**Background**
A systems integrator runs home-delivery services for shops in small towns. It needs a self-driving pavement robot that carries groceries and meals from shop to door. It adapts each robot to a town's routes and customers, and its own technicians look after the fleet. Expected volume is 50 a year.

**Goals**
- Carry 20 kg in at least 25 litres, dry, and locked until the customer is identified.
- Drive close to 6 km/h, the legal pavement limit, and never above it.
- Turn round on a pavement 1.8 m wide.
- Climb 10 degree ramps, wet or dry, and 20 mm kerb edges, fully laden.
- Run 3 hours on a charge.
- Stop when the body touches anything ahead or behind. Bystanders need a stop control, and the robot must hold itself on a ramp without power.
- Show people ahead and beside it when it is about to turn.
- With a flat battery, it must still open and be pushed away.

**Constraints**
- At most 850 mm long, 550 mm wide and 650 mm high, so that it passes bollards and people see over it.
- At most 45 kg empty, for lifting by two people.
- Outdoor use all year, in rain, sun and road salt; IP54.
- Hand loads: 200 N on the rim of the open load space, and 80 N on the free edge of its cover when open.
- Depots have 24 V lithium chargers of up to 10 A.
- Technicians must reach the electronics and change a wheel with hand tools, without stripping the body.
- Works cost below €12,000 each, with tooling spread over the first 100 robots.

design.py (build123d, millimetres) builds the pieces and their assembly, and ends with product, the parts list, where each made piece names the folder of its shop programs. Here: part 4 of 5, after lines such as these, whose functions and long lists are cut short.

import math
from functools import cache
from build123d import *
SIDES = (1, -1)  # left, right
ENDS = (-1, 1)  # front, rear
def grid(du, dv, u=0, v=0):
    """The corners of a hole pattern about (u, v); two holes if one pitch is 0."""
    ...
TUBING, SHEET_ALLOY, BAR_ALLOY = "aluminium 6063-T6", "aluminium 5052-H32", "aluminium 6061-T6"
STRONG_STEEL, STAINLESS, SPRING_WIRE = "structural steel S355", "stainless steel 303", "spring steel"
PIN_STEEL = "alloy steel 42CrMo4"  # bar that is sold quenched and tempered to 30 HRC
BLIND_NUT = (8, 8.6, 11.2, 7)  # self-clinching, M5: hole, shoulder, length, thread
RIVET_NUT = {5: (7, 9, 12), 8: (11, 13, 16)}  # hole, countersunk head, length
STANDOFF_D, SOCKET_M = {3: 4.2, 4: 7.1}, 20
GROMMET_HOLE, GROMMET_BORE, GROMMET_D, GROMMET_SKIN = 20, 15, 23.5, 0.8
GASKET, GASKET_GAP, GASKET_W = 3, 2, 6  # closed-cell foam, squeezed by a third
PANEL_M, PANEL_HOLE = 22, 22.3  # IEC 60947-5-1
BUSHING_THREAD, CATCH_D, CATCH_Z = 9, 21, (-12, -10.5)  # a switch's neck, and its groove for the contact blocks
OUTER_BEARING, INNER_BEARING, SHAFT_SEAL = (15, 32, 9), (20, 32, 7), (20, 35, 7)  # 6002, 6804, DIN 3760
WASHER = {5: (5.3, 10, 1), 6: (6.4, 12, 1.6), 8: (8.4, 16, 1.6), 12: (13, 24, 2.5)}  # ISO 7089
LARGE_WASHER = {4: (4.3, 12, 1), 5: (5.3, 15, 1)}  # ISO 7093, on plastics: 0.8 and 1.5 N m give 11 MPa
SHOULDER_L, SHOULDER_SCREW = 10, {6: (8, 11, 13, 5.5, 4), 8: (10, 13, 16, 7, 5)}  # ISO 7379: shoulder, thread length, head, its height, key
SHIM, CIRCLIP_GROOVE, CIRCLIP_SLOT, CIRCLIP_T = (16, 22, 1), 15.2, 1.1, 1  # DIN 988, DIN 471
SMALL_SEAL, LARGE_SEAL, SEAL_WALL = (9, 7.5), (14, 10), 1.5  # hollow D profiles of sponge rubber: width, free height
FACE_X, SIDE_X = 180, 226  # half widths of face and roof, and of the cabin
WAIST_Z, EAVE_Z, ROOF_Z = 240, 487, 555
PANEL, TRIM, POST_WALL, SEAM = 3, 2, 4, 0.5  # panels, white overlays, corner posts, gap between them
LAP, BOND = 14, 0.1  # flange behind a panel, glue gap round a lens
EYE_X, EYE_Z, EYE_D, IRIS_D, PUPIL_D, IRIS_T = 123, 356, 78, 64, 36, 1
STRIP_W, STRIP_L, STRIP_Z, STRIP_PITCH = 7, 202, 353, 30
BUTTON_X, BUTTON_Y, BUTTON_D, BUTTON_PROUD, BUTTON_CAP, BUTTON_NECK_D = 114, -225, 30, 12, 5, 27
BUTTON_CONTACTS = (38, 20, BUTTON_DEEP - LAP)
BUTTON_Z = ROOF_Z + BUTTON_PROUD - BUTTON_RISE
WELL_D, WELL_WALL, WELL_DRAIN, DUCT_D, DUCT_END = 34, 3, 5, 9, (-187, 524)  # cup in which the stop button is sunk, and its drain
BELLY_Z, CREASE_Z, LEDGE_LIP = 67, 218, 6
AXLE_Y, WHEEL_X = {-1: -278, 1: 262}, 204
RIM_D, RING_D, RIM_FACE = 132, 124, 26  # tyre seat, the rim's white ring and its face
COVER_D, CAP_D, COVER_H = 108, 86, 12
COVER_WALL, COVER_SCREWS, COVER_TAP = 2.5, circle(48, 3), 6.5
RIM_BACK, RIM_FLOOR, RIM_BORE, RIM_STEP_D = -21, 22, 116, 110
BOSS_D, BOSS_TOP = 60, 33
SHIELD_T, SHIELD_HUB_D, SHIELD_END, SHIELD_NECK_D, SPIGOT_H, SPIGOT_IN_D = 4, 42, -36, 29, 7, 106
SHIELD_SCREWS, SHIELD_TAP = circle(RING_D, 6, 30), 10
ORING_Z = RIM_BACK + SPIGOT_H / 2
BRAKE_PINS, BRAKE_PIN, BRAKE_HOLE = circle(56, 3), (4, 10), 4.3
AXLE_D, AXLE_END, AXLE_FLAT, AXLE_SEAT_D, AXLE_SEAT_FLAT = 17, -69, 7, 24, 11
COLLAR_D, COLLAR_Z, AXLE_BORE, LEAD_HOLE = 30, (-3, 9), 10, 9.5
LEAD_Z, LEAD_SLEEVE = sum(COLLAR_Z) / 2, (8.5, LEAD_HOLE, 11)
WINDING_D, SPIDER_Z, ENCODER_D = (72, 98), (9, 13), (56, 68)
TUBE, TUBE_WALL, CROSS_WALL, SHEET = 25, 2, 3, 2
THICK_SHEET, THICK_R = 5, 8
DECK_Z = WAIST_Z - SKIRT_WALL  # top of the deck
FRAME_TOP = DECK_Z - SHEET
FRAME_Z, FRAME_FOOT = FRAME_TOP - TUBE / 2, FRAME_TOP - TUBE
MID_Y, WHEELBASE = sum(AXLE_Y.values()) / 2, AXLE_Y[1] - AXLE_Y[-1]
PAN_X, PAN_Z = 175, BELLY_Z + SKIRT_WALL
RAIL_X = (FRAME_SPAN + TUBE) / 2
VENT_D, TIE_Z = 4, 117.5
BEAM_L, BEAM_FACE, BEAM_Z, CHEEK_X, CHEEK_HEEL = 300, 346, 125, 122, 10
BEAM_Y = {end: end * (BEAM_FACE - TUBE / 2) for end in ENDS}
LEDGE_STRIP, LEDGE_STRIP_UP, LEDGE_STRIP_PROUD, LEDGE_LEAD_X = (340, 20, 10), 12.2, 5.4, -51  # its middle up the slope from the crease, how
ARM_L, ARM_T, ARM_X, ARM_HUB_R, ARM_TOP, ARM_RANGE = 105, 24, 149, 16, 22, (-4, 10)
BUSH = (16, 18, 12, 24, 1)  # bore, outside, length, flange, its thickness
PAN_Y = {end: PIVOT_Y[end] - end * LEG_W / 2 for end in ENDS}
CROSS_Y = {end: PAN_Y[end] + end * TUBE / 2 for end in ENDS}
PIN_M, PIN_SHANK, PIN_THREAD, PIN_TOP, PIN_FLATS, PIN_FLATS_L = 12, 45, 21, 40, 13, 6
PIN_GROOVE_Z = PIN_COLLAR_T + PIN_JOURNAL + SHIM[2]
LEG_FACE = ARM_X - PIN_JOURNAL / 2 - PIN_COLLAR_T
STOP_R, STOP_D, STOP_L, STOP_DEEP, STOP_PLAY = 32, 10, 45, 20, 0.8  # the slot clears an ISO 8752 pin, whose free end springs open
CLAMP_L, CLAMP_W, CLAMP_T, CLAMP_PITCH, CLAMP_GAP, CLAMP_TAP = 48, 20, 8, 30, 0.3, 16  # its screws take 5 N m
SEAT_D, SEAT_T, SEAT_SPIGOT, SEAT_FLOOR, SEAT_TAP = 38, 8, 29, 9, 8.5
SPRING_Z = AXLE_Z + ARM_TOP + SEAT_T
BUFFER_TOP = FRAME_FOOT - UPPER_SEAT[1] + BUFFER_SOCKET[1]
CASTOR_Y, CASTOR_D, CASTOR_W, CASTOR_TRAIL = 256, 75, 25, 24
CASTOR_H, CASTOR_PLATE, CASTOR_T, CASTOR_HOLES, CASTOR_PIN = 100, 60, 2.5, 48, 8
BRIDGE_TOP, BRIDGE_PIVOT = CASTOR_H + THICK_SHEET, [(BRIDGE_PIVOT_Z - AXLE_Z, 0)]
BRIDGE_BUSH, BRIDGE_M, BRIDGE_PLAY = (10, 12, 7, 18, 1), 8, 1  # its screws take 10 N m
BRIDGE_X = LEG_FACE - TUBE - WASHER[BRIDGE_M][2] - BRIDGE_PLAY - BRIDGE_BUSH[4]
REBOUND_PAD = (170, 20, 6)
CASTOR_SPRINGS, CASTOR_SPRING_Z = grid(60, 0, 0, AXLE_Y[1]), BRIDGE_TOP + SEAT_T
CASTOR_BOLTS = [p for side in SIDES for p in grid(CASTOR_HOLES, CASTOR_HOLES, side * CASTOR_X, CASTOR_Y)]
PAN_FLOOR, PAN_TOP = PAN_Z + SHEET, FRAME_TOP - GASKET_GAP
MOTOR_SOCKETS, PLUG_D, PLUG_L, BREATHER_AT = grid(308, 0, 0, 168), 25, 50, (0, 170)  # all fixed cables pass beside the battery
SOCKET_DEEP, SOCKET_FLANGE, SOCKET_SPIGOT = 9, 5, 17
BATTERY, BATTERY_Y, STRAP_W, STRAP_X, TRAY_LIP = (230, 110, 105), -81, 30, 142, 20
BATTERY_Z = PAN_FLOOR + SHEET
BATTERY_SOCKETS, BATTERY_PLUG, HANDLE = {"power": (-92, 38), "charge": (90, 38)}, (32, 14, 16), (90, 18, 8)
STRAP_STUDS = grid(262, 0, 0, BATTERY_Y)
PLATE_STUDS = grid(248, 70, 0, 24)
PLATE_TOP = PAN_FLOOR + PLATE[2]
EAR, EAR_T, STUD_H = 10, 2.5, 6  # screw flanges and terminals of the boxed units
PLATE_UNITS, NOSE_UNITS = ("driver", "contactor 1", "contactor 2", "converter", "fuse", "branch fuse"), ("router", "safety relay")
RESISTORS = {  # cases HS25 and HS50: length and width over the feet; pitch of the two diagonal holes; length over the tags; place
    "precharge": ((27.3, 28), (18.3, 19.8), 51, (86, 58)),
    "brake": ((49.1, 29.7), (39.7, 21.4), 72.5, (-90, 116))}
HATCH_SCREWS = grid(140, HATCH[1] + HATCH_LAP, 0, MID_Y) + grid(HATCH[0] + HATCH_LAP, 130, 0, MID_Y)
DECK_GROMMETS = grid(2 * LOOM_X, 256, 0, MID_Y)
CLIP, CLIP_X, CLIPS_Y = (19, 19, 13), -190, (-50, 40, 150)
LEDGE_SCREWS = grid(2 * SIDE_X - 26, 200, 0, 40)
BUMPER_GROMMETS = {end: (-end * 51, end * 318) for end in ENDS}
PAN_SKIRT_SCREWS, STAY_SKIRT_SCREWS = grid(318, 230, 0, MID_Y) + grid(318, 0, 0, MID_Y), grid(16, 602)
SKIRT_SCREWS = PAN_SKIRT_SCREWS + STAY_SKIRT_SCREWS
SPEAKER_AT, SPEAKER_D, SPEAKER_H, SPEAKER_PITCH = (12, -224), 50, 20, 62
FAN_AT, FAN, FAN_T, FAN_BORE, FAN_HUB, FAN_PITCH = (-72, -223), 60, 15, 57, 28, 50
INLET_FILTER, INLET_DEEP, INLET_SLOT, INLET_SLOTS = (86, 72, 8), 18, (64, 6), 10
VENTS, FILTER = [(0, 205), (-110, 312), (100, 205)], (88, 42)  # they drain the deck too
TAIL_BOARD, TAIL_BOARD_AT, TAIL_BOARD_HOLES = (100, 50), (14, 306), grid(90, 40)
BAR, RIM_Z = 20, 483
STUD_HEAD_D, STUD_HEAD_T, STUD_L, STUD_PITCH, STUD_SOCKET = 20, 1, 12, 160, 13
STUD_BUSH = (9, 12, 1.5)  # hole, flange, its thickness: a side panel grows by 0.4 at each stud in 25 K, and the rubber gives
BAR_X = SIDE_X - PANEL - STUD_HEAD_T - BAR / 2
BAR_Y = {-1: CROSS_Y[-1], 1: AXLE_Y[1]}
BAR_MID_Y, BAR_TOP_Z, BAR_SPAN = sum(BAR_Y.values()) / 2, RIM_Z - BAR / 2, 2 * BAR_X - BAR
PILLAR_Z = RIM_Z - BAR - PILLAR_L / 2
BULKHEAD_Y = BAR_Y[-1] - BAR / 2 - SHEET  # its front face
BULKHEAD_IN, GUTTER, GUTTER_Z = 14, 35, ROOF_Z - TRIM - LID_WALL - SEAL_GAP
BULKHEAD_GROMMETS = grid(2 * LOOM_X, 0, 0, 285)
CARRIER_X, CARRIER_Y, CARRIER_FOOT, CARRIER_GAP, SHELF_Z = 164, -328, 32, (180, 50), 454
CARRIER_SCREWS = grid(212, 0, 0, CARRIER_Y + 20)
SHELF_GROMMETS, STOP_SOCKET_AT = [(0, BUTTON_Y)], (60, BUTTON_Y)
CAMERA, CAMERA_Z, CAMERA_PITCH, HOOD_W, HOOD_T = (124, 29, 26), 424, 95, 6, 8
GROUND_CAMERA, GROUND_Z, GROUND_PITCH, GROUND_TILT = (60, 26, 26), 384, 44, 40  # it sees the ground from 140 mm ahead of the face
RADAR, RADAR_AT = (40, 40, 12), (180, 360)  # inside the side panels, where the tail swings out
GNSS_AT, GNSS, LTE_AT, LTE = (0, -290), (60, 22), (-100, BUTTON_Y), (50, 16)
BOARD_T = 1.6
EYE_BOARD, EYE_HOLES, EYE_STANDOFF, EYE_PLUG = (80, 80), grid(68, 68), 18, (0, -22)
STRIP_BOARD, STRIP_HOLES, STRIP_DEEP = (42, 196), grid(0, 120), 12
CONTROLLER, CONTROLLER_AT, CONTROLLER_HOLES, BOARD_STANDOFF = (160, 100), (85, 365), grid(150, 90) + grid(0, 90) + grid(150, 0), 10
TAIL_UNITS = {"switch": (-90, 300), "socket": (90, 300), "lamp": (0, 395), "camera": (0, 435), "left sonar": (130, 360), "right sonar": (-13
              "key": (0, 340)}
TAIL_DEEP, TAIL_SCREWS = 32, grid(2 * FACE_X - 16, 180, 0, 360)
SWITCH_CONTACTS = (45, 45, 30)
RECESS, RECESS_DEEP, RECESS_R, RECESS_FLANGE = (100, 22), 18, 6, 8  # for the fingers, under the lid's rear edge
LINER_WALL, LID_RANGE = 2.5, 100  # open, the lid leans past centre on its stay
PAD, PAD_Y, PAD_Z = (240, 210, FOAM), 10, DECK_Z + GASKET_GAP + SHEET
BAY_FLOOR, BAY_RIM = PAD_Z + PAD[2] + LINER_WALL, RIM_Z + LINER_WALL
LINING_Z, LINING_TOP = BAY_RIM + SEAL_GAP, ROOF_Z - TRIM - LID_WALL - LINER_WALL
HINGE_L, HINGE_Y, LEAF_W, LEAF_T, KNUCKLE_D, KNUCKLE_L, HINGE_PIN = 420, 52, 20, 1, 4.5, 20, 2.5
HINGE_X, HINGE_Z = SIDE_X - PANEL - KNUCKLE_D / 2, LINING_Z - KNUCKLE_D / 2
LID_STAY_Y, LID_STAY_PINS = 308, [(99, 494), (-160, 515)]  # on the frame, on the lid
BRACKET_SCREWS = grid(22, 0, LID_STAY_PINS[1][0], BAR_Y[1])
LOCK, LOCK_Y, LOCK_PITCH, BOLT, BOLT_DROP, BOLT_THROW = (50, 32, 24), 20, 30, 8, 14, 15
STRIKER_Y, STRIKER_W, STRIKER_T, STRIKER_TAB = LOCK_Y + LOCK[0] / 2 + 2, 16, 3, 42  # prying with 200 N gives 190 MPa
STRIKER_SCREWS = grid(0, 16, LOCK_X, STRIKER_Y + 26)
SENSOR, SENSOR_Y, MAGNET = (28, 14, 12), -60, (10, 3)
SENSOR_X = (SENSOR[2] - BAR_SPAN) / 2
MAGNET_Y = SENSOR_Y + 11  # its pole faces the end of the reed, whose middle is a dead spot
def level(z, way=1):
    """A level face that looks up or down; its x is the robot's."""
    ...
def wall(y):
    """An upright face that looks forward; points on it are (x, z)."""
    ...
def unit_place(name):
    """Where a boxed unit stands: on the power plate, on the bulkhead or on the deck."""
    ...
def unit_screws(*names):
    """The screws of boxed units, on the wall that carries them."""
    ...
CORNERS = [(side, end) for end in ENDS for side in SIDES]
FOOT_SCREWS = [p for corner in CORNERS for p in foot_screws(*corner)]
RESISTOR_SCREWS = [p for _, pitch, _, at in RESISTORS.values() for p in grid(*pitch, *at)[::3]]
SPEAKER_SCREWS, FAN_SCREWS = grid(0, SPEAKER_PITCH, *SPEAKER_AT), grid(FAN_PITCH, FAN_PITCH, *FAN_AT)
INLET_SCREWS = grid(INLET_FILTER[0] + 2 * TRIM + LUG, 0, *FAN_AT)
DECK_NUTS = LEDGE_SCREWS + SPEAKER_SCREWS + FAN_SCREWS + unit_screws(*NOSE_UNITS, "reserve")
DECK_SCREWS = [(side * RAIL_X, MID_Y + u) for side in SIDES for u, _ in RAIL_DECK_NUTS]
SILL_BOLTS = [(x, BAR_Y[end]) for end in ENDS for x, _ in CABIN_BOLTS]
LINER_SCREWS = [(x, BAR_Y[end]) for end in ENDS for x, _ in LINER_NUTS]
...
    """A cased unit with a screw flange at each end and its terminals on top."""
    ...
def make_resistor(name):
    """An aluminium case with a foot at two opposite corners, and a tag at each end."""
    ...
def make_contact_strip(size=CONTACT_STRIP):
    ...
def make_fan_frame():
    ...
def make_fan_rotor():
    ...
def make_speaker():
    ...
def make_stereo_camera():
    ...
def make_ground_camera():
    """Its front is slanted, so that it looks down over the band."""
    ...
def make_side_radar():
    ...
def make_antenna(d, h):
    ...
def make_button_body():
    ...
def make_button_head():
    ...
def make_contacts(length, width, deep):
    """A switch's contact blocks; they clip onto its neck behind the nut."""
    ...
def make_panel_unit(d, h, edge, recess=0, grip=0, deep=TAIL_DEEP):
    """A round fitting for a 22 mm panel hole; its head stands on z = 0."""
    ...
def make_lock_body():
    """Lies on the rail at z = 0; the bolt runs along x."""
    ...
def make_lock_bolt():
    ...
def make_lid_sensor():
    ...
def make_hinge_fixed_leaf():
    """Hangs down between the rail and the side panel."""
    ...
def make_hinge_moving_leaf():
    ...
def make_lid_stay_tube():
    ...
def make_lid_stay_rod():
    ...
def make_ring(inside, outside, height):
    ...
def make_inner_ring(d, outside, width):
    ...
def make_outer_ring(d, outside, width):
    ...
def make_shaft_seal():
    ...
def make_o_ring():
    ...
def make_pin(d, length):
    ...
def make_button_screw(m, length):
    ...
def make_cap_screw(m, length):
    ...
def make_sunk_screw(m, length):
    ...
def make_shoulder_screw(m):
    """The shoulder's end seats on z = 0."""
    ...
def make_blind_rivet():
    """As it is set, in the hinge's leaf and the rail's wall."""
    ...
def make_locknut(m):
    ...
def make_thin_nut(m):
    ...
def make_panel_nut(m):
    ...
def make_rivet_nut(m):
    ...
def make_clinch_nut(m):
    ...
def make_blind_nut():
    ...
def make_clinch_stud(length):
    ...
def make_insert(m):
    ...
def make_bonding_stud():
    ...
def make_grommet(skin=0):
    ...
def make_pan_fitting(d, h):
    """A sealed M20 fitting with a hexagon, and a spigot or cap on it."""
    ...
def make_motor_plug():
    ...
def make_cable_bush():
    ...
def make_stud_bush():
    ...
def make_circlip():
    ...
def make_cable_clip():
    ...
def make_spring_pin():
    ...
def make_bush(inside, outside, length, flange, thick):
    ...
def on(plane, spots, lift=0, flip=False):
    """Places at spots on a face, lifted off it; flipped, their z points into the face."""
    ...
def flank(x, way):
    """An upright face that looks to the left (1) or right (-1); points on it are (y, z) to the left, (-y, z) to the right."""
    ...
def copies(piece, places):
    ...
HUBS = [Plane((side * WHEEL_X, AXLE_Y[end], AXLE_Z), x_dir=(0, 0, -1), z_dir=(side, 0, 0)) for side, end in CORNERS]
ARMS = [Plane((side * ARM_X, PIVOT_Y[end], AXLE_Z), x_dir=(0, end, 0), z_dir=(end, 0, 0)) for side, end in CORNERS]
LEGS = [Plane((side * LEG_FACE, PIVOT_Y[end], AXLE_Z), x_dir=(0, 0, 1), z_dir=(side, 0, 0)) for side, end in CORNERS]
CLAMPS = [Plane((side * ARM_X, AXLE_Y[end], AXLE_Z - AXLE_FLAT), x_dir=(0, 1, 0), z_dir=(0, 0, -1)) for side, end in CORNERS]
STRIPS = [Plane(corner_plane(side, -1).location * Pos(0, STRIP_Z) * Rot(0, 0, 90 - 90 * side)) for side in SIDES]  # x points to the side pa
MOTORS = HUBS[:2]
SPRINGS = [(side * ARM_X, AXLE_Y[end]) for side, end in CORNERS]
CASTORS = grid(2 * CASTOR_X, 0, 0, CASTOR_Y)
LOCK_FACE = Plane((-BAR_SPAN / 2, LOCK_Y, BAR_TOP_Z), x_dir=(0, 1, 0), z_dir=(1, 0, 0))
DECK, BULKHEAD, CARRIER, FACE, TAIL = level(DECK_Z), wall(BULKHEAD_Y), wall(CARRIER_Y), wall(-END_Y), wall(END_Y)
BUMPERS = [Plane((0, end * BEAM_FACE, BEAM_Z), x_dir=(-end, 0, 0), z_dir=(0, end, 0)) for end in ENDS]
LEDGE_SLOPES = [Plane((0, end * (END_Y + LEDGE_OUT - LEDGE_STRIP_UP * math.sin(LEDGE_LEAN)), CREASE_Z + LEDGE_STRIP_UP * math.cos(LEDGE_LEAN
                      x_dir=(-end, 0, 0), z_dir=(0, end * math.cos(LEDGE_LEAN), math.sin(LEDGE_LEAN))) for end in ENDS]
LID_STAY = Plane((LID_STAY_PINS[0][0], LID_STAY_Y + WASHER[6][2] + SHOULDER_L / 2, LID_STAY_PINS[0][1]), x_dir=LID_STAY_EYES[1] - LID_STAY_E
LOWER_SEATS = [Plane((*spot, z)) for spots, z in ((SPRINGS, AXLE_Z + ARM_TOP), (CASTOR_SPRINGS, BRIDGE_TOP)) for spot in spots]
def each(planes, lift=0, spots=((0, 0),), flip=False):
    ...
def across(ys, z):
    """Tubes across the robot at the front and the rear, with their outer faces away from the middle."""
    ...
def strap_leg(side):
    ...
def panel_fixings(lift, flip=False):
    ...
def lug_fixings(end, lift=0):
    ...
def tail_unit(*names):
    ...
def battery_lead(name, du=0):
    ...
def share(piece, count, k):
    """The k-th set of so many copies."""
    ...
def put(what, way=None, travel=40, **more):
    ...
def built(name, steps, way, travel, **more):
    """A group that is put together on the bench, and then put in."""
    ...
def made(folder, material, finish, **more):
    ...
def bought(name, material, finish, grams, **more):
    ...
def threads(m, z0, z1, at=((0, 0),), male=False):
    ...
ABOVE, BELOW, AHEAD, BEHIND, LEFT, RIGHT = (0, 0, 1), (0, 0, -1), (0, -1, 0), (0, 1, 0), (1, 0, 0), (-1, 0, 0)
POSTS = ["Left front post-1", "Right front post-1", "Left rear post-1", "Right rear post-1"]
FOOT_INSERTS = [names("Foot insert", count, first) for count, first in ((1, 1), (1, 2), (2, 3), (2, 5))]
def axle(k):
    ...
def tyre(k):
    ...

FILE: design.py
def wheel_steps(k, name, side):
    """The shield slides onto the axle first, with its pins and the brake disc in view. Three guide studs in the rim's
    screw holes then lead it home, and keep the stator off the magnets. Only outer rings are pressed, each into its bare seat."""
    out, inward, driven = (side, 0, 0), (-side, 0, 0), k <= 2
    bearing = lambda which: [f"{which} bearing inner ring-{k}", f"{which} bearing outer ring-{k}"]
    steps, core = [put(f"Rim-{k}"), put(tyre(k), out, 70), put(bearing("Outer"), inward, 70)], [put(axle(k))]
    if driven:
        core += [put(f"Lead sleeve-{k}", BELOW), put(f"Stator-{k}", out), put(f"Encoder reader-{k}", out), put([f"Brake magnet-{k}", f"Brake disc-{k}"], inward, 80)]
        steps += [put(f"Encoder ring-{k}", inward, 60), put(f"Rotor-{k}", inward, 60)]
    shield = [put(f"Hub shield-{k}"), put(bearing("Inner"), out), put(f"Shaft seal-{k}", inward), put(share("Shield pin", 3, k), out), put(f"O-ring-{k}", out)]
    core += built(f"{name} shield", shield, inward, 70)
    steps += [*built(f"{name} core", core, inward, 70), put(share("Shield screw", 6, k) + [f"Cable bush-{k}"] * driven, inward),
              put(f"Wheel cover-{k}", out), put(share("Cover screw", 3, k), out), put(f"Wheel cap-{k}", out)]
    return [*built(f"{name} wheel", steps, out, 120), put(f"Axle clamp-{k}", BELOW), put(share("Clamp screw", 2, k), BELOW)]

def post_steps(k, name, end):
    steps = [put(POSTS[k - 1]), put(FOOT_INSERTS[k - 1], BELOW), put(f"Lug insert-{k}", (0, -end, 0))]
    if end < 0:
        out = STRIPS[k - 1].z_dir
        steps += [put([f"Running light lens-{k}", f"Turn light lens-{k}"], out), put(share("Strip insert", 2, k), -out),
                  put(f"Strip board-{k}", -out), put(share("Strip screw", 2, k), -out)]
    else:
        steps.append(put(share("Rear panel insert", 2, k - 2), BEHIND))
    return built(f"{name} post", steps, BEHIND, 220)


def panel_steps(k, name, side):
    """The left panel follows the lid, whose rivets it covers."""
    ways = {end: [[-side * 75, 0, 0], [0, -end * 100, 0], [0, 0, 320]] if side < 0 else [[-36, 0, 0], [0, 281 - BAR_Y[end], 0], [-180, 0, 0], [0, 150, 0]] for end in ENDS}
    return [*built(f"{name} panel", [put(f"Side panel-{k}"), put(share("Panel stud", 4, k) + [f"Side radar-{k}"], (-side, 0, 0))], (side, 0, 0), 60),
            *[put(share(piece, 2, 2 * k - (end < 0)), path=ways[end]) for end in ENDS for piece in ("Stud bush", "Stud washer", "Stud nut")]]


if __name__ == "__main__":
    m3, m4, m5 = (lambda length, m=m: make_button_screw(m, length) for m in (3, 4, 5))
    lining_top = level(LINING_Z + LINER_WALL)
    hinge, stay_face = Pos(HINGE_X, HINGE_Y, HINGE_Z), wall(LID_STAY_Y)
    washer4, washer5, washer_t = make_ring(*LARGE_WASHER[4]), make_ring(*LARGE_WASHER[5]), LARGE_WASHER[5][2]
    button = Pos(BUTTON_X, BUTTON_Y, BUTTON_Z)
    assembly = Compound(children=[
        *copies(make_side_rail(), [Pos(side * RAIL_X, MID_Y, FRAME_Z) * Rot(0, 0, 90 * side) for side in SIDES]),  # Side rail
        across(AXLE_Y, FRAME_Z)[0] * make_end_tube(),  # End tube-1
        across(AXLE_Y, FRAME_Z)[1] * make_rear_end_tube(),  # Rear end tube-1
        *copies(make_cross_tube(), across(CROSS_Y, FRAME_Z)),  # Cross tube
        *copies(make_tie_tube(), across(CROSS_Y, TIE_Z)),  # Tie tube
        *copies(make_leg(), each(LEGS[:2])),  # Leg
        *copies(make_rear_leg(), each(LEGS[2:])),  # Rear leg
        *copies(make_bumper_cheek(), [Plane((side * CHEEK_X, 0, 0), x_dir=(0, end, 0), z_dir=(end, 0, 0)).location for side, end in CORNERS]),  # Bumper cheek
        *copies(make_bumper_beam(), across(BEAM_Y, BEAM_Z)),  # Bumper beam
        *copies(make_contact_strip(), each(BUMPERS)),  # Contact strip
        *copies(make_rivet_nut(5), on(level(FRAME_TOP), DECK_SCREWS)),  # Deck rivet nut
        *copies(make_rivet_nut(8), on(level(FRAME_TOP), SILL_BOLTS)),  # Sill rivet nut
        *copies(make_rivet_nut(5), on(level(FRAME_FOOT), SPRINGS + CASTOR_SPRINGS, flip=True)),  # Seat rivet nut

        *copies(make_swing_arm(), each(ARMS)),  # Swing arm
        *copies(make_bush(*BUSH), [place for arm in ARMS for way in SIDES for place in each([arm], way * ARM_T / 2, flip=way < 0)]),  # Pivot bush
        *copies(make_pivot_pin(), each(LEGS)),  # Pivot pin
        *copies(make_ring(*WASHER[PIN_M]), each(LEGS, -TUBE, flip=True)),  # Pivot washer
        *copies(make_locknut(PIN_M), each(LEGS, -TUBE - WASHER[PIN_M][2], flip=True)),  # Pivot nut
        *copies(make_ring(*SHIM), each(LEGS, PIN_GROOVE_Z - SHIM[2])),  # Pivot shim
        *copies(make_circlip(), each(LEGS, PIN_GROOVE_Z)),  # Pivot circlip
        *copies(make_spring_pin(), each(LEGS, -STOP_DEEP, [(STOP_R, 0)])),  # Stop pin
        *copies(make_lower_spring_seat(), each(LOWER_SEATS)),  # Lower spring seat
        *copies(make_upper_spring_seat(), on(level(FRAME_FOOT), SPRINGS + CASTOR_SPRINGS, flip=True)),  # Upper spring seat
        *copies(make_cap_screw(5, 16), each(LOWER_SEATS, SEAT_FLOOR)),  # Lower seat screw
        *copies(make_cap_screw(5, 20), on(level(FRAME_FOOT), SPRINGS + CASTOR_SPRINGS, -SEAT_FLOOR, True)),  # Upper seat screw
        *copies(make_front_spring(), on(level(SPRING_Z), SPRINGS[:2])),  # Front spring
        *copies(make_rear_spring(), on(level(SPRING_Z), SPRINGS[2:])),  # Rear spring
        *copies(make_front_buffer(), on(level(BUFFER_TOP), SPRINGS[:2], flip=True)),  # Front buffer
        *copies(make_rear_buffer(), on(level(BUFFER_TOP), SPRINGS[2:], flip=True)),  # Rear buffer
        *copies(make_axle_clamp(), each(CLAMPS)),  # Axle clamp
        *copies(make_cap_screw(6, 20), each(CLAMPS, CLAMP_T, grid(CLAMP_PITCH, 0))),  # Clamp screw

        *copies(make_tyre(), each(MOTORS)),  # Tyre
        *copies(make_tyre(), each(HUBS[2:])),  # Hard tyre
        *copies(make_rim(), each(HUBS)),  # Rim
        *copies(make_hub_shield(), each(HUBS)),  # Hub shield
        *copies(m4(12), each(HUBS, SHIELD_BACK, SHIELD_SCREWS, True)),  # Shield screw
        *copies(make_pin(*BRAKE_PIN), each(HUBS, SHIELD_BACK, BRAKE_PINS)),  # Shield pin
        *copies(make_o_ring(), each(HUBS, ORING_Z)),  # O-ring
        *copies(make_shaft_seal(), each(HUBS, SHIELD_END)),  # Shaft seal
        *copies(make_inner_ring(*OUTER_BEARING), each(HUBS, RIM_FLOOR)),  # Outer bearing inner ring
        *copies(make_outer_ring(*OUTER_BEARING), each(HUBS, RIM_FLOOR)),  # Outer bearing outer ring
        *copies(make_inner_ring(*INNER_BEARING), each(HUBS, RIM_BACK - INNER_BEARING[2])),  # Inner bearing inner ring
        *copies(make_outer_ring(*INNER_BEARING), each(HUBS, RIM_BACK - INNER_BEARING[2])),  # Inner bearing outer ring
        *copies(make_wheel_cover(), each(HUBS, RIM_FACE)),  # Wheel cover
        *copies(m4(8), each(HUBS, BOSS_TOP + COVER_WALL, COVER_SCREWS)),  # Cover screw
        *copies(make_wheel_cap(), each(HUBS, RIM_FACE + COVER_H)),  # Wheel cap
        *copies(make_motor_axle(), each(MOTORS)),  # Motor axle
        *copies(make_ring(*LEAD_SLEEVE), [place * Rot(0, -90, 0) for place in each(MOTORS, LEAD_Z, [(COLLAR_D / 2 + 1, 0)])]),  # Lead sleeve
        *copies(make_cable_bush(), each(MOTORS, AXLE_END)),  # Cable bush
        *copies(make_idler_axle(), each(HUBS[2:])),  # Idler axle
        *copies(make_stator(), each(MOTORS)),  # Stator
        *copies(make_rotor(), each(MOTORS)),  # Rotor
        *copies(make_brake_magnet(), each(MOTORS)),  # Brake magnet
        *copies(make_brake_disc(), each(MOTORS)),  # Brake disc
        *copies(make_ring(*ENCODER_D, 2), each(MOTORS, RIM_FLOOR, flip=True)),  # Encoder ring
        *copies(make_encoder_reader(), each(MOTORS, SPIDER_Z[1])),  # Encoder reader

        Location() * make_castor_bridge(),  # Castor bridge-1
        *copies(make_bush(*BRIDGE_BUSH), each(LEGS[2:], BRIDGE_X - LEG_FACE, BRIDGE_PIVOT)),  # Bridge bush
        *copies(make_ring(*WASHER[BRIDGE_M]), each(LEGS[2:], -TUBE, BRIDGE_PIVOT, True)),  # Bridge washer
        *copies(make_shoulder_screw(BRIDGE_M), each(LEGS[2:], -TUBE - WASHER[BRIDGE_M][2], BRIDGE_PIVOT, True)),  # Bridge screw
        wall(PAN_Y[1] + TUBE + REBOUND_PAD[2]).location * Pos(0, TIE_Z) * make_rebound_pad(),  # Rebound pad-1
        *copies(make_castor_spring(), on(level(CASTOR_SPRING_Z), CASTOR_SPRINGS)),  # Castor spring
        *copies(make_front_buffer(), on(level(BUFFER_TOP), CASTOR_SPRINGS, flip=True)),  # Castor buffer
        *copies(make_castor_plate(), on(level(0), CASTORS)),  # Castor plate
        *copies(make_castor_fork(), on(level(0), CASTORS)),  # Castor fork
        *copies(make_castor_wheel(), [Pos(x, y + CASTOR_TRAIL, CASTOR_D / 2) * Rot(0, 90, 0) for x, y in CASTORS]),  # Castor wheel
        *copies(make_button_screw(6, 16), on(level(CASTOR_H - CASTOR_T), CASTOR_BOLTS, flip=True)),  # Castor screw
        *copies(make_locknut(6), on(level(BRIDGE_TOP), CASTOR_BOLTS)),  # Castor nut

        Location() * make_belly_pan(),  # Belly pan-1
        *copies(make_blind_nut(), on(level(PAN_FLOOR), PAN_SKIRT_SCREWS)),  # Skirt nut
        *copies(make_clinch_stud(16), on(level(PAN_Z), STRAP_STUDS + PLATE_STUDS)),  # Pan stud
        *copies(make_pan_fitting(SOCKET_M, SOCKET_SPIGOT), on(wall(PAN_Y[-1]), MOTOR_SOCKETS)),  # Motor socket
        *copies(make_motor_plug(), on(wall(PAN_Y[-1]), MOTOR_SOCKETS)),  # Motor plug
        *copies(make_pan_fitting(SOCKET_M + 2, 2 * SOCKET_FLANGE), on(wall(PAN_Y[1]), [BREATHER_AT], flip=True)),  # Breather
        *copies(make_panel_nut(SOCKET_M), on(wall(PAN_Y[-1]), MOTOR_SOCKETS, -SHEET, True) + on(wall(PAN_Y[1]), [BREATHER_AT], SHEET)),  # Pan fitting nut
        Pos(0, BATTERY_Y, PAN_FLOOR) * make_battery_tray(),  # Battery tray-1
        Pos(0, BATTERY_Y, BATTERY_Z) * make_battery(),  # Battery-1
        Pos(battery_lead("power") - (0, 0, BATTERY_PLUG[2])) * make_battery_plug(),  # Battery plug-1
        Pos(0, BATTERY_Y, BATTERY_Z) * make_battery_strap(),  # Battery strap-1
        *copies(make_strap_cushion(), [strap_leg(side) for side in SIDES]),  # Strap cushion
        *copies(make_locknut(5), on(level(BATTERY_Z + SHEET), STRAP_STUDS)),  # Strap nut
        Pos(0, 0, PAN_FLOOR) * make_power_plate(),  # Power plate-1
        *copies(make_locknut(5), on(level(PLATE_TOP), PLATE_STUDS)),  # Plate nut
        unit_place("driver") * make_unit("driver"),  # Motor driver-1
        *copies(make_unit("contactor 1"), [unit_place("contactor 1"), unit_place("contactor 2")]),  # Contactor
        unit_place("converter") * make_unit("converter"),  # Converter-1
        unit_place("fuse") * make_unit("fuse"),  # Fuse holder-1
        unit_place("branch fuse") * make_unit("branch fuse"),  # Branch fuse-1
        Pos(*RESISTORS["precharge"][3], PLATE_TOP) * make_resistor("precharge"),  # Precharge resistor-1
        Pos(*RESISTORS["brake"][3], PLATE_TOP) * make_resistor("brake"),  # Brake resistor-1
        *copies(m3(8), on(level(PLATE_TOP + EAR_T), RESISTOR_SCREWS)),  # Resistor screw
        *copies(m4(8), on(level(PLATE_TOP + EAR_T), unit_screws(*PLATE_UNITS))),  # Unit screw

        Pos(0, 0, FRAME_TOP) * make_deck(),  # Deck-1
        *copies(m5(12), on(DECK, DECK_SCREWS)),  # Deck screw
        *copies(make_clinch_nut(4), on(DECK, DECK_NUTS, -SHEET, True)),  # Deck nut
        *copies(make_grommet(GROMMET_SKIN), on(DECK, [*DECK_GROMMETS, *BUMPER_GROMMETS.values()])),  # Deck grommet
        Pos(0, 0, FRAME_TOP - GASKET) * make_pan_seal(),  # Pan seal-1
        *copies(make_cable_clip(), on(DECK, [(CLIP_X, y) for y in CLIPS_Y])),  # Cable clip
        *copies(make_vent_filter(), on(DECK, VENTS)),  # Vent filter
        *copies(make_ring(4, STANDOFF_D[4], SHEET + GASKET_GAP), on(DECK, HATCH_SCREWS, -SHEET)),  # Hatch standoff
        DECK.location * make_hatch_seal(),  # Hatch seal-1
        Pos(0, 0, DECK_Z + GASKET_GAP) * make_hatch(),  # Hatch-1
        *copies(m4(6), on(level(PAD_Z), HATCH_SCREWS)),  # Hatch screw
        *copies(make_skirt_stay(), [Rot(0, 0, 0), Rot(0, 0, 180)]),  # Skirt stay
        *copies(make_clinch_nut(5), on(level(PAN_Z + THICK_SHEET), STAY_SKIRT_SCREWS)),  # Stay nut
        Location() * make_skirt(),  # Skirt-1
        *copies(washer5, on(level(BELLY_Z), SKIRT_SCREWS, flip=True)),  # Skirt washer
        *copies(m5(12), on(level(BELLY_Z), SKIRT_SCREWS, -washer_t, True)),  # Skirt screw
        Location() * make_ledge(),  # Ledge-1
        *copies(make_contact_strip(LEDGE_STRIP), each(LEDGE_SLOPES)),  # Ledge strip
        *copies(washer4, on(level(WAIST_Z), LEDGE_SCREWS)),  # Ledge washer
        *copies(m4(10), on(level(WAIST_Z), LEDGE_SCREWS, washer_t)),  # Ledge screw
        Pos(0, 0, WAIST_Z) * make_waist_seal(),  # Waist seal-1
        unit_place("router") * make_unit("router"),  # Router-1
        unit_place("safety relay") * make_unit("safety relay"),  # Safety relay-1
        Pos(*SPEAKER_AT, DECK_Z) * make_speaker(),  # Speaker-1
        *copies(m4(8), on(DECK, SPEAKER_SCREWS + unit_screws(*NOSE_UNITS), EAR_T)),  # Nose screw
        unit_place("reserve") * make_unit("reserve"),  # Reserve battery-1
        *copies(m4(8), on(DECK, unit_screws("reserve"), EAR_T)),  # Reserve screw
        *copies(make_ring(3, STANDOFF_D[3], BOARD_STANDOFF), on(DECK, TAIL_BOARD_POSTS, -SHEET)),  # Tail board standoff
        DECK.location * Pos(*TAIL_BOARD_AT, BOARD_STANDOFF - SHEET) * make_tail_board(),  # Tail board-1
        *copies(m3(6), on(DECK, TAIL_BOARD_POSTS, BOARD_STANDOFF - SHEET + BOARD_T)),  # Tail board screw
        Pos(*FAN_AT, DECK_Z) * make_fan_frame(),  # Fan frame-1
        Pos(*FAN_AT, DECK_Z) * make_fan_rotor(),  # Fan rotor-1
        *copies(m4(20), on(DECK, FAN_SCREWS, FAN_T)),  # Fan screw
        Pos(*FAN_AT, FRAME_TOP) * make_filter_tray(),  # Filter tray-1
        Pos(*FAN_AT, FRAME_TOP - INLET_DEEP + TRIM) * make_inlet_filter(),  # Inlet filter-1
        *copies(make_clinch_nut(4), on(DECK, INLET_SCREWS)),  # Filter tray nut
        *copies(m4(8), on(level(FRAME_TOP - PANEL), INLET_SCREWS, flip=True)),  # Filter tray screw

        *copies(make_sill(), across(BAR_Y, DECK_Z + BAR / 2)),  # Sill
        *copies(make_header(), across(BAR_Y, BAR_TOP_Z)),  # Header
        *copies(make_pillar(), [Pos(side * BAR_X, BAR_Y[end], PILLAR_Z) * Rot(0, 90 * side, 0) for side, end in CORNERS]),  # Pillar
        Pos(BAR_X, BAR_MID_Y, BAR_TOP_Z) * Rot(0, 0, 90) * make_hinge_rail(),  # Hinge rail-1
        Pos(-BAR_X, BAR_MID_Y, BAR_TOP_Z) * Rot(0, 0, -90) * make_lock_rail(),  # Lock rail-1
        Pos(0, 0, RIM_Z - SHEET) * make_tail_cover(),  # Tail cover-1
        Location() * make_lid_stay_lug(),  # Lid stay lug-1
        *copies(make_cap_screw(8, 20), on(DECK, SILL_BOLTS, TUBE_WALL)),  # Sill bolt
        *copies(make_rivet_nut(5), on(BULKHEAD, BULKHEAD_SCREWS, -SHEET)),  # Bulkhead rivet nut
        *copies(make_rivet_nut(5), on(level(RIM_Z), LINER_SCREWS)),  # Liner rivet nut
        *copies(make_rivet_nut(5), on(LOCK_FACE, grid(LOCK_PITCH, 0))),  # Lock rivet nut

        Location() * make_bulkhead(),  # Bulkhead-1
        Pos(0, 0, GUTTER_Z) * make_brow_seal(),  # Brow seal-1
        Pos(0, BULKHEAD_Y - SHEET - SMALL_SEAL[0] / 2, GUTTER_Z) * make_seam_seal(),  # Seam seal-1
        *copies(m5(16), on(BULKHEAD, BULKHEAD_SCREWS[:2]) + on(BULKHEAD, BULKHEAD_SCREWS[2:], SHEET)),  # Bulkhead screw
        *copies(make_clinch_nut(4), on(BULKHEAD, unit_screws("computer"), -SHEET, True)),  # Bulkhead nut
        *copies(make_grommet(GROMMET_SKIN), on(BULKHEAD, BULKHEAD_GROMMETS)),  # Bulkhead grommet
        unit_place("computer") * make_unit("computer", fins=13),  # Computer-1
        *copies(m4(8), on(BULKHEAD, unit_screws("computer"), EAR_T)),  # Computer screw
        *copies(make_ring(3, STANDOFF_D[3], BOARD_STANDOFF), on(BULKHEAD, CONTROLLER_POSTS, -SHEET)),  # Controller standoff
        BULKHEAD.location * Pos(*CONTROLLER_AT, BOARD_STANDOFF - SHEET) * make_controller_board(),  # Controller board-1
        *copies(m3(6), on(BULKHEAD, CONTROLLER_POSTS, BOARD_STANDOFF - SHEET + BOARD_T)),  # Controller screw
        button * make_button_well(),  # Button well-1
        *copies(make_insert(4), on(BULKHEAD, WELL_SCREWS, flip=True)),  # Well insert
        *copies(m4(10), on(BULKHEAD, WELL_SCREWS, -SHEET, True)),  # Well screw
        button * make_button_body(),  # Stop button body-1
        button * make_button_head(),  # Stop button head-1
        button * Pos(0, 0, -WELL_WALL) * Rot(180, 0, 0) * make_panel_nut(PANEL_M),  # Stop button nut-1
        button * make_contacts(*BUTTON_CONTACTS),  # Stop button contacts-1

        Location() * make_face_carrier(),  # Face carrier-1
        *copies(make_clinch_nut(4), on(DECK, CARRIER_SCREWS, SHEET)),  # Carrier nut
        *copies(m4(8), on(DECK, CARRIER_SCREWS, -SHEET, True)),  # Carrier screw
        *copies(make_grommet(), on(CARRIER, EYE_GROMMETS) + on(level(SHELF_Z), SHELF_GROMMETS)),  # Carrier grommet
        *copies(make_ring(3, STANDOFF_D[3], EYE_STANDOFF), on(CARRIER, EYE_POSTS, -SHEET)),  # Eye standoff
        *copies(make_eye_board(), on(CARRIER, EYES, EYE_STANDOFF - SHEET)),  # Eye board
        *copies(m3(6), on(CARRIER, EYE_POSTS, EYE_STANDOFF - SHEET + BOARD_T)),  # Eye screw
        CARRIER.location * Pos(0, CAMERA_Z) * make_stereo_camera(),  # Stereo camera-1
        FACE.offset(-PANEL - HOOD_T).location * Pos(0, CAMERA_Z) * make_camera_hood(),  # Camera hood-1
        CARRIER.location * Pos(0, GROUND_Z) * make_ground_camera(),  # Ground camera-1
        *copies(m4(8), on(CARRIER, CAMERA_SCREWS, -SHEET, True)),  # Camera screw
        Pos(*GNSS_AT, SHELF_Z) * make_antenna(*GNSS),  # Satellite antenna-1
        Pos(*LTE_AT, SHELF_Z) * make_antenna(*LTE),  # Radio antenna-1
        Pos(*STOP_SOCKET_AT, SHELF_Z) * make_pan_fitting(SOCKET_M, SOCKET_SPIGOT),  # Stop socket-1
        Pos(*STOP_SOCKET_AT, SHELF_Z - SHEET) * Rot(180, 0, 0) * make_panel_nut(SOCKET_M),  # Stop socket nut-1
        Pos(*STOP_SOCKET_AT, SHELF_Z) * make_motor_plug(),  # Stop plug-1

        Location() * make_left_front_post(),  # Left front post-1
        Location() * make_right_front_post(),  # Right front post-1
        Location() * make_left_rear_post(),  # Left rear post-1
        Location() * make_right_rear_post(),  # Right rear post-1
        *copies(make_insert(4), on(level(WAIST_Z), FOOT_SCREWS, flip=True)),  # Foot insert
        *copies(m4(12), on(level(FRAME_TOP), FOOT_SCREWS, flip=True)),  # Foot screw
        *copies(make_insert(4), lug_fixings(-1) + lug_fixings(1)),  # Lug insert
        *copies(m4(10), lug_fixings(-1, SHEET)),  # Front lug screw
        *copies(m4(25), lug_fixings(1, BAR)),  # Rear lug screw
        *copies(make_strip_lens(), each(STRIPS, 0, [(STRIP_PITCH / 2, 0)])),  # Running light lens
        *copies(make_strip_lens(), each(STRIPS, 0, [(-STRIP_PITCH / 2, 0)])),  # Turn light lens
        *copies(make_strip_board(), each(STRIPS, -STRIP_DEEP - BOARD_T)),  # Strip board
        *copies(make_insert(3), each(STRIPS, -STRIP_DEEP, STRIP_HOLES, True)),  # Strip insert
        *copies(m3(6), each(STRIPS, -STRIP_DEEP - BOARD_T, STRIP_HOLES, True)),  # Strip screw
        *copies(make_side_panel(), [Pos(side * (SIDE_X - PANEL / 2), 0, 0) for side in SIDES]),  # Side panel
        *copies(make_bonding_stud(), panel_fixings(BAR / 2)),  # Panel stud
        *copies(make_stud_bush(), panel_fixings(BAR / 2 - TUBE_WALL, True)),  # Stud bush
        *copies(make_ring(*WASHER[5]), panel_fixings(BAR / 2 - TUBE_WALL - STUD_BUSH[2], True)),  # Stud washer
        *copies(make_locknut(5), panel_fixings(BAR / 2 - TUBE_WALL - STUD_BUSH[2] - WASHER[5][2], True)),  # Stud nut
        *copies(make_side_radar(), [flank(side * (SIDE_X - PANEL), -side).location * Pos(-side * RADAR_AT[0], RADAR_AT[1]) for side in SIDES]),  # Side radar
        Location() * make_brow(),  # Brow-1
        FACE.location * make_face_window(),  # Face window-1
        FACE.location * make_band(),  # Band-1
        FACE.offset(-PANEL - TRIM).location * make_seam_strip(),  # Seam strip-1
        *copies(make_eye_lens(), on(FACE, EYES)),  # Eye lens
        *copies(make_iris(), on(FACE, EYES, -IRIS_T)),  # Iris

        TAIL.location * make_rear_panel(),  # Rear panel-1
        TAIL.offset(PANEL).location * make_finger_recess(),  # Finger recess-1

        *copies(make_tail_seal(), on(TAIL, grid(FACE_X - LAP + RECESS[0] / 2, 0, 0, RIM_Z + SEAM), PANEL)),  # Tail seal
        *copies(make_insert(4), on(TAIL, TAIL_SCREWS, PANEL, True)),  # Rear panel insert
        *copies(washer4, on(TAIL, TAIL_SCREWS, flip=True)),  # Rear panel washer
        *copies(m4(12), on(TAIL, TAIL_SCREWS, -washer_t, True)),  # Rear panel screw
        *copies(make_panel_unit(36, 5, 2, grip=10, deep=LAP), tail_unit("switch")),  # Main switch
        *copies(make_contacts(*SWITCH_CONTACTS), tail_unit("switch")),  # Main switch contacts
        *copies(make_panel_unit(30, 9, 2, recess=20), tail_unit("socket")),  # Charge socket
        *copies(make_panel_unit(36, 8, 6), tail_unit("lamp")),  # Tail lamp
        *copies(make_panel_unit(28, 6, 3, recess=12), tail_unit("camera")),  # Rear camera
        *copies(make_panel_unit(26, 3, 1, recess=16), tail_unit("left sonar", "right sonar")),  # Ultrasonic sensor
        *copies(make_panel_unit(30, 10, 2, recess=10), tail_unit("key")),  # Key switch
        *copies(make_panel_nut(PANEL_M), on(TAIL, TAIL_UNITS.values(), PANEL)),  # Fitting nut

        Pos(0, PAD_Y, PAD_Z) * make_liner_pad(),  # Liner pad-1
        Location() * make_liner(),  # Liner-1
        *copies(washer5, on(level(BAY_RIM), LINER_SCREWS)),  # Liner washer
        *copies(m5(16), on(level(BAY_RIM), LINER_SCREWS, washer_t)),  # Liner screw
        Pos(0, 0, BAY_RIM) * make_bay_seal(),  # Bay seal-1
        Pos(0, 0, RIM_Z) * make_eave_seal(),  # Eave seal-1
        LOCK_FACE.location * make_lock_body(),  # Lock body-1
        LOCK_FACE.location * Pos(0, -BOLT_DROP, LOCK[2] / 2) * make_lock_bolt(),  # Lock bolt-1
        *copies(make_cap_screw(5, 35), on(LOCK_FACE, grid(LOCK_PITCH, 0), LOCK[2])),  # Lock screw
        LOCK_FACE.location * Pos(SENSOR_Y - LOCK_Y, 0) * make_lid_sensor(),  # Lid sensor-1
        hinge * make_hinge_fixed_leaf(),  # Hinge fixed leaf-1
        hinge * make_hinge_moving_leaf(),  # Hinge moving leaf-1
        *copies(make_blind_rivet(), on(flank(SIDE_X - PANEL, 1), HINGE_RIVETS)),  # Hinge rivet
        Location() * make_lid_lining(),  # Lid lining-1
        lining_top.location * make_hinge_bar(),  # Hinge bar-1
        *copies(make_sunk_screw(3, 10), on(level(LINING_Z - LEAF_T), LID_SCREWS, flip=True)),  # Lid screw
        Location() * make_lid_bracket(),  # Lid bracket-1
        *copies(washer4, on(level(LINING_Z), BRACKET_SCREWS, flip=True)),  # Bracket washer
        *copies(m4(10), on(level(LINING_Z), BRACKET_SCREWS, -washer_t, True)),  # Bracket screw
        LID_STAY.location * make_lid_stay_tube(),  # Lid stay tube-1
        LID_STAY.location * make_lid_stay_rod(),  # Lid stay rod-1
        *copies(make_ring(*WASHER[6]), on(stay_face, LID_STAY_PINS, flip=True)),  # Lid stay washer
        *copies(make_shoulder_screw(6), on(stay_face, LID_STAY_PINS, -WASHER[6][2], True)),  # Lid stay screw
        *copies(make_thin_nut(6), on(stay_face, LID_STAY_PINS, THICK_SHEET)),  # Lid stay nut
        Location() * make_striker(),  # Striker-1
        lining_top.location * make_striker_plate(),  # Striker plate-1
        *copies(m4(12), on(level(LINING_Z - STRIKER_T), STRIKER_SCREWS, flip=True)),  # Striker screw
        Pos(SENSOR_X, MAGNET_Y, LINING_Z - MAGNET[1]) * make_pin(*MAGNET),  # Lid magnet-1
        Location() * make_lid_shell(),  # Lid shell-1
        Pos(0, 0, ROOF_Z - TRIM) * make_lid_panel(),  # Lid panel-1
    ])

    BLACK, CHARCOAL, WHITE, GLOSS = "black paint", "#34353a", "#f4f4f1 plastic", "#121214 plastic"
    RIVET_NUT_M5 = bought("blind rivet nut M5, countersunk head, sheet 1.5-3, steel", "zinc steel", "zinc steel", 2, threads=threads(5, 0, -RIVET_NUT[5][2]))
    PANEL_NUT = bought("panel nut M22 x 1.5", "PA6", "black plastic", 2, threads=threads(PANEL_M, 0, 5))
    GROMMET = bought("rubber grommet, blind, for a 20 mm hole, 20 x 15, 2 mm panel", "rubber", "black rubber", 2, flexible=True)
    BUSHING = threads(PANEL_M, 0, -BUSHING_THREAD, male=True)
    CASTOR = "swivel castor 75 x 25, ball bearings, elastic rubber tread, plate 60 x 60, holes 48 x 48, 60 kg"
    BRAKE = "slim spring-applied brake 8 N m, coil 6 ohm, opens on 12 V 24 W, stays open on 5 V, 94 x 17"
    HINGE = "piano hinge 40 x 1, stainless, undrilled, cut to 420 and drilled"
    LID_PROP = "telescopic friction lid stay 12/8 with eyes, 258 to 423 long, slides at 80 N, end stop for 1 kN"
    STOP = "emergency stop button 22 mm, flat 30 mm head, twist release, 3 NC"
    SWITCH = "rotary battery switch 32 V 50 A, 22 mm, IP66"
    CONNECTOR = "circular plug and panel socket M20, 3 x 30 A and 9 x 2 A, IP67"
    STOP_CONNECTOR = "circular plug and panel socket M20, 7 x 5 A, IP67"
    LATCH = "bolt lock with gear motor 12 V, 6 W, 60 N each way, stroke 15, tapered bolt, limit switches and bolt contact, IP65"
    PROFILE = "self-adhesive hollow D profile {} x {}, EPDM sponge rubber, by the metre"
    BLOWER = "axial fan 60 x 60 x 15 with brushless motor, 12 V 1.6 W"
    MOTOR = "frameless outer-rotor brushless hub motor 116 x 19, 24 V 150 W, 5.5 N m, 30 poles, Hall sensors"

    product = {
        "name": "Sidewalk delivery robot",
        "yearly": 50,
        "pieces": {
            **{name: made(name.lower().replace(" ", "_"), material, finish) for material, finish, group in [
                (TUBING, BLACK, ["Sill", "Header", "Pillar", "Hinge rail", "Lock rail"]),
                (BAR_ALLOY, BLACK, ["Side rail", "End tube", "Rear end tube", "Cross tube", "Tie tube", "Bumper beam", "Leg", "Rear leg"]),
                (BAR_ALLOY, "black", ["Swing arm"]),
                (BAR_ALLOY, "white paint", ["Rim"]),
                (BAR_ALLOY, "aluminium", ["Hub shield", "Power plate", "Hinge bar", "Striker plate"]),
                (SHEET_ALLOY, BLACK, ["Castor bridge", "Belly pan", "Deck", "Skirt stay", "Bumper cheek", "Face carrier", "Tail cover", "Lid stay lug"]),
                (SHEET_ALLOY, "aluminium", ["Battery tray", "Battery strap", "Hatch", "Bulkhead", "Lid bracket"]),
                (STAINLESS, "stainless steel", ["Motor axle", "Idler axle"]),
                (PIN_STEEL, "nickel", ["Pivot pin"]),
                (SPRING_WIRE, BLACK, ["Front spring", "Rear spring", "Castor spring"]),
                (STRONG_STEEL, "zinc steel", ["Axle clamp", "Striker"]),
                ("rubber NR", "black rubber", ["Tyre", "Front buffer", "Rear buffer", "Rebound pad"]),
                ("foam", "black foam", ["Waist seal", "Brow seal", "Hatch seal", "Pan seal", "Tail seal", "Liner pad", "Strap cushion", "Vent filter",
                                        "Inlet filter", "Camera hood"]),
                ("acetal (POM)", "black plastic", ["Lower spring seat", "Upper spring seat"]),
                ("ASA", f"{CHARCOAL} plastic", ["Skirt", "Ledge", "Lid shell", "Rear panel"]),
                ("ASA", WHITE, ["Side panel", "Band", "Lid panel", "Wheel cap"]),
                ("ASA", "#1e2023 plastic", ["Brow", "Seam strip"]),
                ("PC", GLOSS, ["Face window"]),
                ("ABS", "light grey plastic", ["Liner", "Lid lining"]),
                ("acrylic", "#d5dcf5 plastic", ["Eye lens"]),
                ("acrylic", "#4b536b plastic", ["Iris"]),
                ("PA12", f"{CHARCOAL} paint", ["Left front post", "Right front post", "Left rear post", "Right rear post", "Wheel cover", "Button well",
                                               "Finger recess", "Filter tray"]),
                ("FR4", "green", ["Controller board", "Tail board", "Eye board", "Strip board"])] for name in group},
            "Hard tyre": made("tyre", "rubber NR", "black rubber"),  # from the same mould, but 60 Shore D in place of 65 Shore A
            "Castor buffer": made("front_buffer", "rubber NR", "black rubber"),
            "Running light lens": made("strip_lens", "acrylic", "#2aa8f0 plastic"),
            "Turn light lens": made("strip_lens", "acrylic", "#55463c plastic"),

            **{name: {"bought": standard} for standard, group in {
                "ISO7380 M3x6": ["Controller screw", "Tail board screw", "Eye screw", "Strip screw"], "ISO7380 M3x8": ["Resistor screw"], "ISO10642 M3x10": ["Lid screw"],
                "ISO7380 M4x6": ["Hatch screw"],
                "ISO7380 M4x8": ["Unit screw", "Cover screw", "Nose screw", "Computer screw", "Carrier screw", "Camera screw",
                                 "Reserve screw", "Filter tray screw"],
                "ISO7380 M4x10": ["Well screw", "Front lug screw", "Ledge screw", "Bracket screw"],
                "ISO7380 M4x12": ["Shield screw", "Foot screw", "Striker screw"], "ISO7380 M4x20": ["Fan screw"], "ISO7380 M4x25": ["Rear lug screw"],
                "ISO7380 M5x12": ["Deck screw", "Skirt screw"], "ISO4035 M6": ["Lid stay nut"], "ISO7089 M6": ["Lid stay washer"], "ISO7089 M8": ["Bridge washer"],
                "ISO7380 M5x16": ["Bulkhead screw", "Liner screw"], "ISO7380 M6x16": ["Castor screw"],
                "ISO4762 M5x16": ["Lower seat screw"], "ISO4762 M5x20": ["Upper seat screw"], "ISO4762 M5x35": ["Lock screw"],
                "ISO4762 M6x20": ["Clamp screw"], "ISO4762 M8x20": ["Sill bolt"],
                "ISO7040 M5": ["Stud nut", "Strap nut", "Plate nut"], "ISO7040 M6": ["Castor nut"], "ISO7040 M12": ["Pivot nut"], "ISO7089 M12": ["Pivot washer"],
                "ISO7089 M5": ["Stud washer"], "ISO2338 4x10": ["Shield pin"], "ORING 110x2": ["O-ring"], "MAGNET 10x3": ["Lid magnet"],
                "CLINCH M4": ["Deck nut", "Bulkhead nut", "Carrier nut", "Filter tray nut"], "CLINCH M5": ["Stay nut"], "STUD M5x16": ["Pan stud"],
                "STANDOFF M3x10": ["Controller standoff", "Tail board standoff"], "STANDOFF M3x18": ["Eye standoff"], "STANDOFF M4x4": ["Hatch standoff"],
                "INSERT M3x5": ["Strip insert"], "INSERT M4x8": ["Well insert", "Foot insert", "Lug insert", "Rear panel insert"],
                "BEARING 6002": ["Outer bearing inner ring", "Outer bearing outer ring"],
                "BEARING 6804": ["Inner bearing inner ring", "Inner bearing outer ring"]}.items() for name in group},
            **{f"{where} rivet nut": RIVET_NUT_M5 for where in ("Deck", "Seat", "Bulkhead", "Liner", "Lock")},
            **{f"{where} washer": bought("large washer ISO7093 M5, 15 x 1, zinc steel", "mild steel", "zinc steel", 1.2) for where in ("Skirt", "Liner")},
            **{f"{where} washer": bought("large washer ISO7093 M4, 12 x 1, zinc steel", "mild steel", "zinc steel", 0.8) for where in ("Ledge", "Rear panel", "Bracket")},
            **{name: bought(f"shoulder screw {SHOULDER_SCREW[m][0]} x {SHOULDER_L}, M{m}, ISO 7379, {grade}", material, finish, grams,
                            threads=threads(m, 0, -SHOULDER_SCREW[m][1], male=True)) for name, m, grade, material, finish, grams in (
                ("Bridge screw", BRIDGE_M, "stainless", "stainless steel 304", "stainless steel", 20),
                ("Lid stay screw", 6, "hardened, zinc flake", PIN_STEEL, "zinc steel", 11))},
            "Hinge rivet": bought("blind rivet 3.2 x 6, countersunk, stainless, grip 1.5 to 3.5", "stainless steel 304", "stainless steel", 0.6, set=True),
            "Bridge bush": bought("flanged plain bush 10 x 12 x 7, flange 18, plastic", "filled pa6 with solid lubricant", "dark grey plastic", 0.6),
            "Sill rivet nut": bought("blind rivet nut M8, countersunk head, sheet 1.5-3, steel", "zinc steel", "zinc steel", 6, threads=threads(8, 0, -RIVET_NUT[8][2])),
            "Carrier grommet": bought("rubber grommet for a 20 mm hole, 20 x 15, 2 mm panel", "rubber", "black rubber", 2, flexible=True),
            "Deck grommet": GROMMET, "Bulkhead grommet": GROMMET,
            "Bay seal": bought(PROFILE.format(*SMALL_SEAL), "rubber EPDM", "black rubber", 24),
            "Seam seal": bought(PROFILE.format(*SMALL_SEAL) + ", cut to 360", "rubber EPDM", "black rubber", 7),
            "Eave seal": bought(PROFILE.format(*LARGE_SEAL), "rubber EPDM", "black rubber", 36),
            "Stud bush": bought("flanged rubber bush 5 x 9 x 2, flange 12 x 1.5", "rubber EPDM", "black rubber", 0.3),
            "Rear panel screw": bought("security screw M4 x 12, button head with five lobes and a pin", "stainless steel 304", "stainless steel", 1.5,
                                       threads=threads(4, 0, -12, male=True)),
            "Pivot shim": bought("shim ring 16 x 22 x 1, stainless, DIN 988", "stainless steel 304", "stainless steel", 1.4),
            "Pivot circlip": bought("shaft circlip DIN 471 16 x 1, groove 15.2 x 1.1, stainless", "stainless spring steel 301", "stainless steel", 0.8),
            "Skirt nut": bought("self-clinching blind nut M5", "zinc steel", "zinc steel", 3.4, threads=threads(5, -1, BLIND_NUT[3])),
            "Stop pin": bought("slotted spring pin ISO 8752 10 x 45, heavy duty, zinc flake", "spring steel", "zinc steel", 17),
            "Stop button nut": PANEL_NUT, "Fitting nut": PANEL_NUT,
            "Motor socket": bought(CONNECTOR, "PA6", "black plastic", 20, threads=threads(SOCKET_M, 0, -SOCKET_DEEP, male=True)),
            "Motor plug": bought(CONNECTOR, "PA6", "black plastic", 30),
            "Breather": bought("membrane breather M20 x 1.5, IP68", "PA6", "black plastic", 5, threads=threads(SOCKET_M, 0, -SOCKET_DEEP, male=True)),
            **{name: bought("locknut M20 x 1.5", "PA6", "black plastic", 1, threads=threads(SOCKET_M, 0, 5)) for name in ("Pan fitting nut", "Stop socket nut")},
            "Stop socket": bought(STOP_CONNECTOR, "PA6", "black plastic", 15, threads=threads(SOCKET_M, 0, -SOCKET_DEEP, male=True)),
            "Stop plug": bought(STOP_CONNECTOR, "PA6", "black plastic", 25),
            "Cable bush": bought("rubber cable bush 10 x 8, 12 long, with collar", "rubber", "black rubber", 0.5),
            "Cable clip": bought("cable clip 19 x 19 with a hinged top, adhesive base", "PA6", "white plastic", 1.3),
            "Panel stud": bought("bonding stud M5 x 12, head 20", "stainless steel 316", "stainless steel", 4, threads=threads(5, 0, -STUD_L, male=True)),
            "Pivot bush": bought("flanged plain bush 16 x 18 x 12, flange 24, plastic", "filled pa6 with solid lubricant", "dark grey plastic", 1.2),
            "Shaft seal": bought("radial shaft seal DIN 3760 AS 20 x 35 x 7 with dust lip, NBR", "rubber NBR", "black rubber", 9),
            "Lead sleeve": bought("silicone sleeving 9.5 x 8.5, 11 long", "silicone", "black rubber", 0.2),
            "Stator": bought(MOTOR, "electrical steel and copper", "copper", 850),
            "Rotor": bought(MOTOR, "steel and neodymium", "steel", 260),
            "Brake magnet": bought(BRAKE, "mild steel S235", "zinc steel", 620),
            "Brake disc": bought(BRAKE, "steel with linings", "black", 50),
            "Encoder ring": bought("magnetic pole ring 56 x 68 x 2, 64 poles", "bonded ferrite", "black", 9),
            "Encoder reader": bought("magnetic encoder reader 5 V, 4096 steps a turn", "PBT", "green plastic", 3),
            "Castor plate": bought(CASTOR, "zinc steel", "zinc steel", 130),
            "Castor fork": bought(CASTOR, "zinc steel", BLACK, 110),
            "Castor wheel": bought(CASTOR, "PP with rubber tread", "black rubber", 90),
            "Battery": bought("LiFePO4 battery pack 24 V 15 Ah, 40 A, with protection board (BMS), thermistor, fused charge port, touch-proof socket and carrying strap",
                              "ABS", "blue plastic", 3800),
            "Battery plug": bought("keyed, latching, touch-proof power plug, 2 poles, 50 A", "PC", "red plastic", 25),
            "Reserve battery": bought("LiFePO4 standby battery 12 V 1.1 Ah, 10 A, with charger, protection board (BMS), thermistor and 5 A fuse", "ABS", "blue plastic", 210),
            "Safety relay": bought("two-channel safety relay 12 V 2.5 W with cross-fault detection and feedback loop, 2 NO 6 A, screw flanges", "PA6", "yellow plastic", 200),
            "Contact strip": bought("safety edge 20 x 10, 280 long, 1 NC, opens at 25 N, 12 V, second lead for an edge in series, adhesive base, IP67",
                                    "rubber EPDM", "black rubber", 50),
            "Ledge strip": bought("safety edge 20 x 10, 340 long, 1 NC, opens at 25 N, 12 V, lead from its back, adhesive base, IP67", "rubber EPDM", "black rubber", 61),
            "Motor driver": bought("dual brushless servo driver 24 V, 2 x 15 A, 30 A peak, CAN, two-channel safe torque off, brake chopper", "aluminium", "black", 420),
            "Contactor": bought("DC contactor 50 A with mirror contact, coil 12 V 2 W", "PA6", "black plastic", 150),
            "Converter": bought("DC-DC converter 24 V to 12 V, 10 A, fused outputs", "aluminium", "aluminium", 130),
            "Fuse holder": bought("MIDI fuse 40 A 32 V in its holder", "PA6", "red plastic", 45),
            "Branch fuse": bought("blade fuse 10 A 32 V in its holder", "PA6", "red plastic", 20),
            "Precharge resistor": bought("aluminium-housed resistor HS25, 33 ohm 25 W", "aluminium", "aluminium", 14),
            "Brake resistor": bought("aluminium-housed resistor HS50, 3.3 ohm 50 W, 250 W for 5 s", "aluminium", "aluminium", 30),
            "Computer": bought("vision computer 12 V 25 W, CAN, USB 3, Ethernet, audio", "aluminium", "dark grey paint", 650),
            "Router": bought("LTE router with RTK satellite receiver, 12 V 5 W over Ethernet", "aluminium", "blue paint", 200),
            "Speaker": bought("waterproof speaker 50 mm with lugs, 8 ohm 2 W", "ABS", "black plastic", 45),
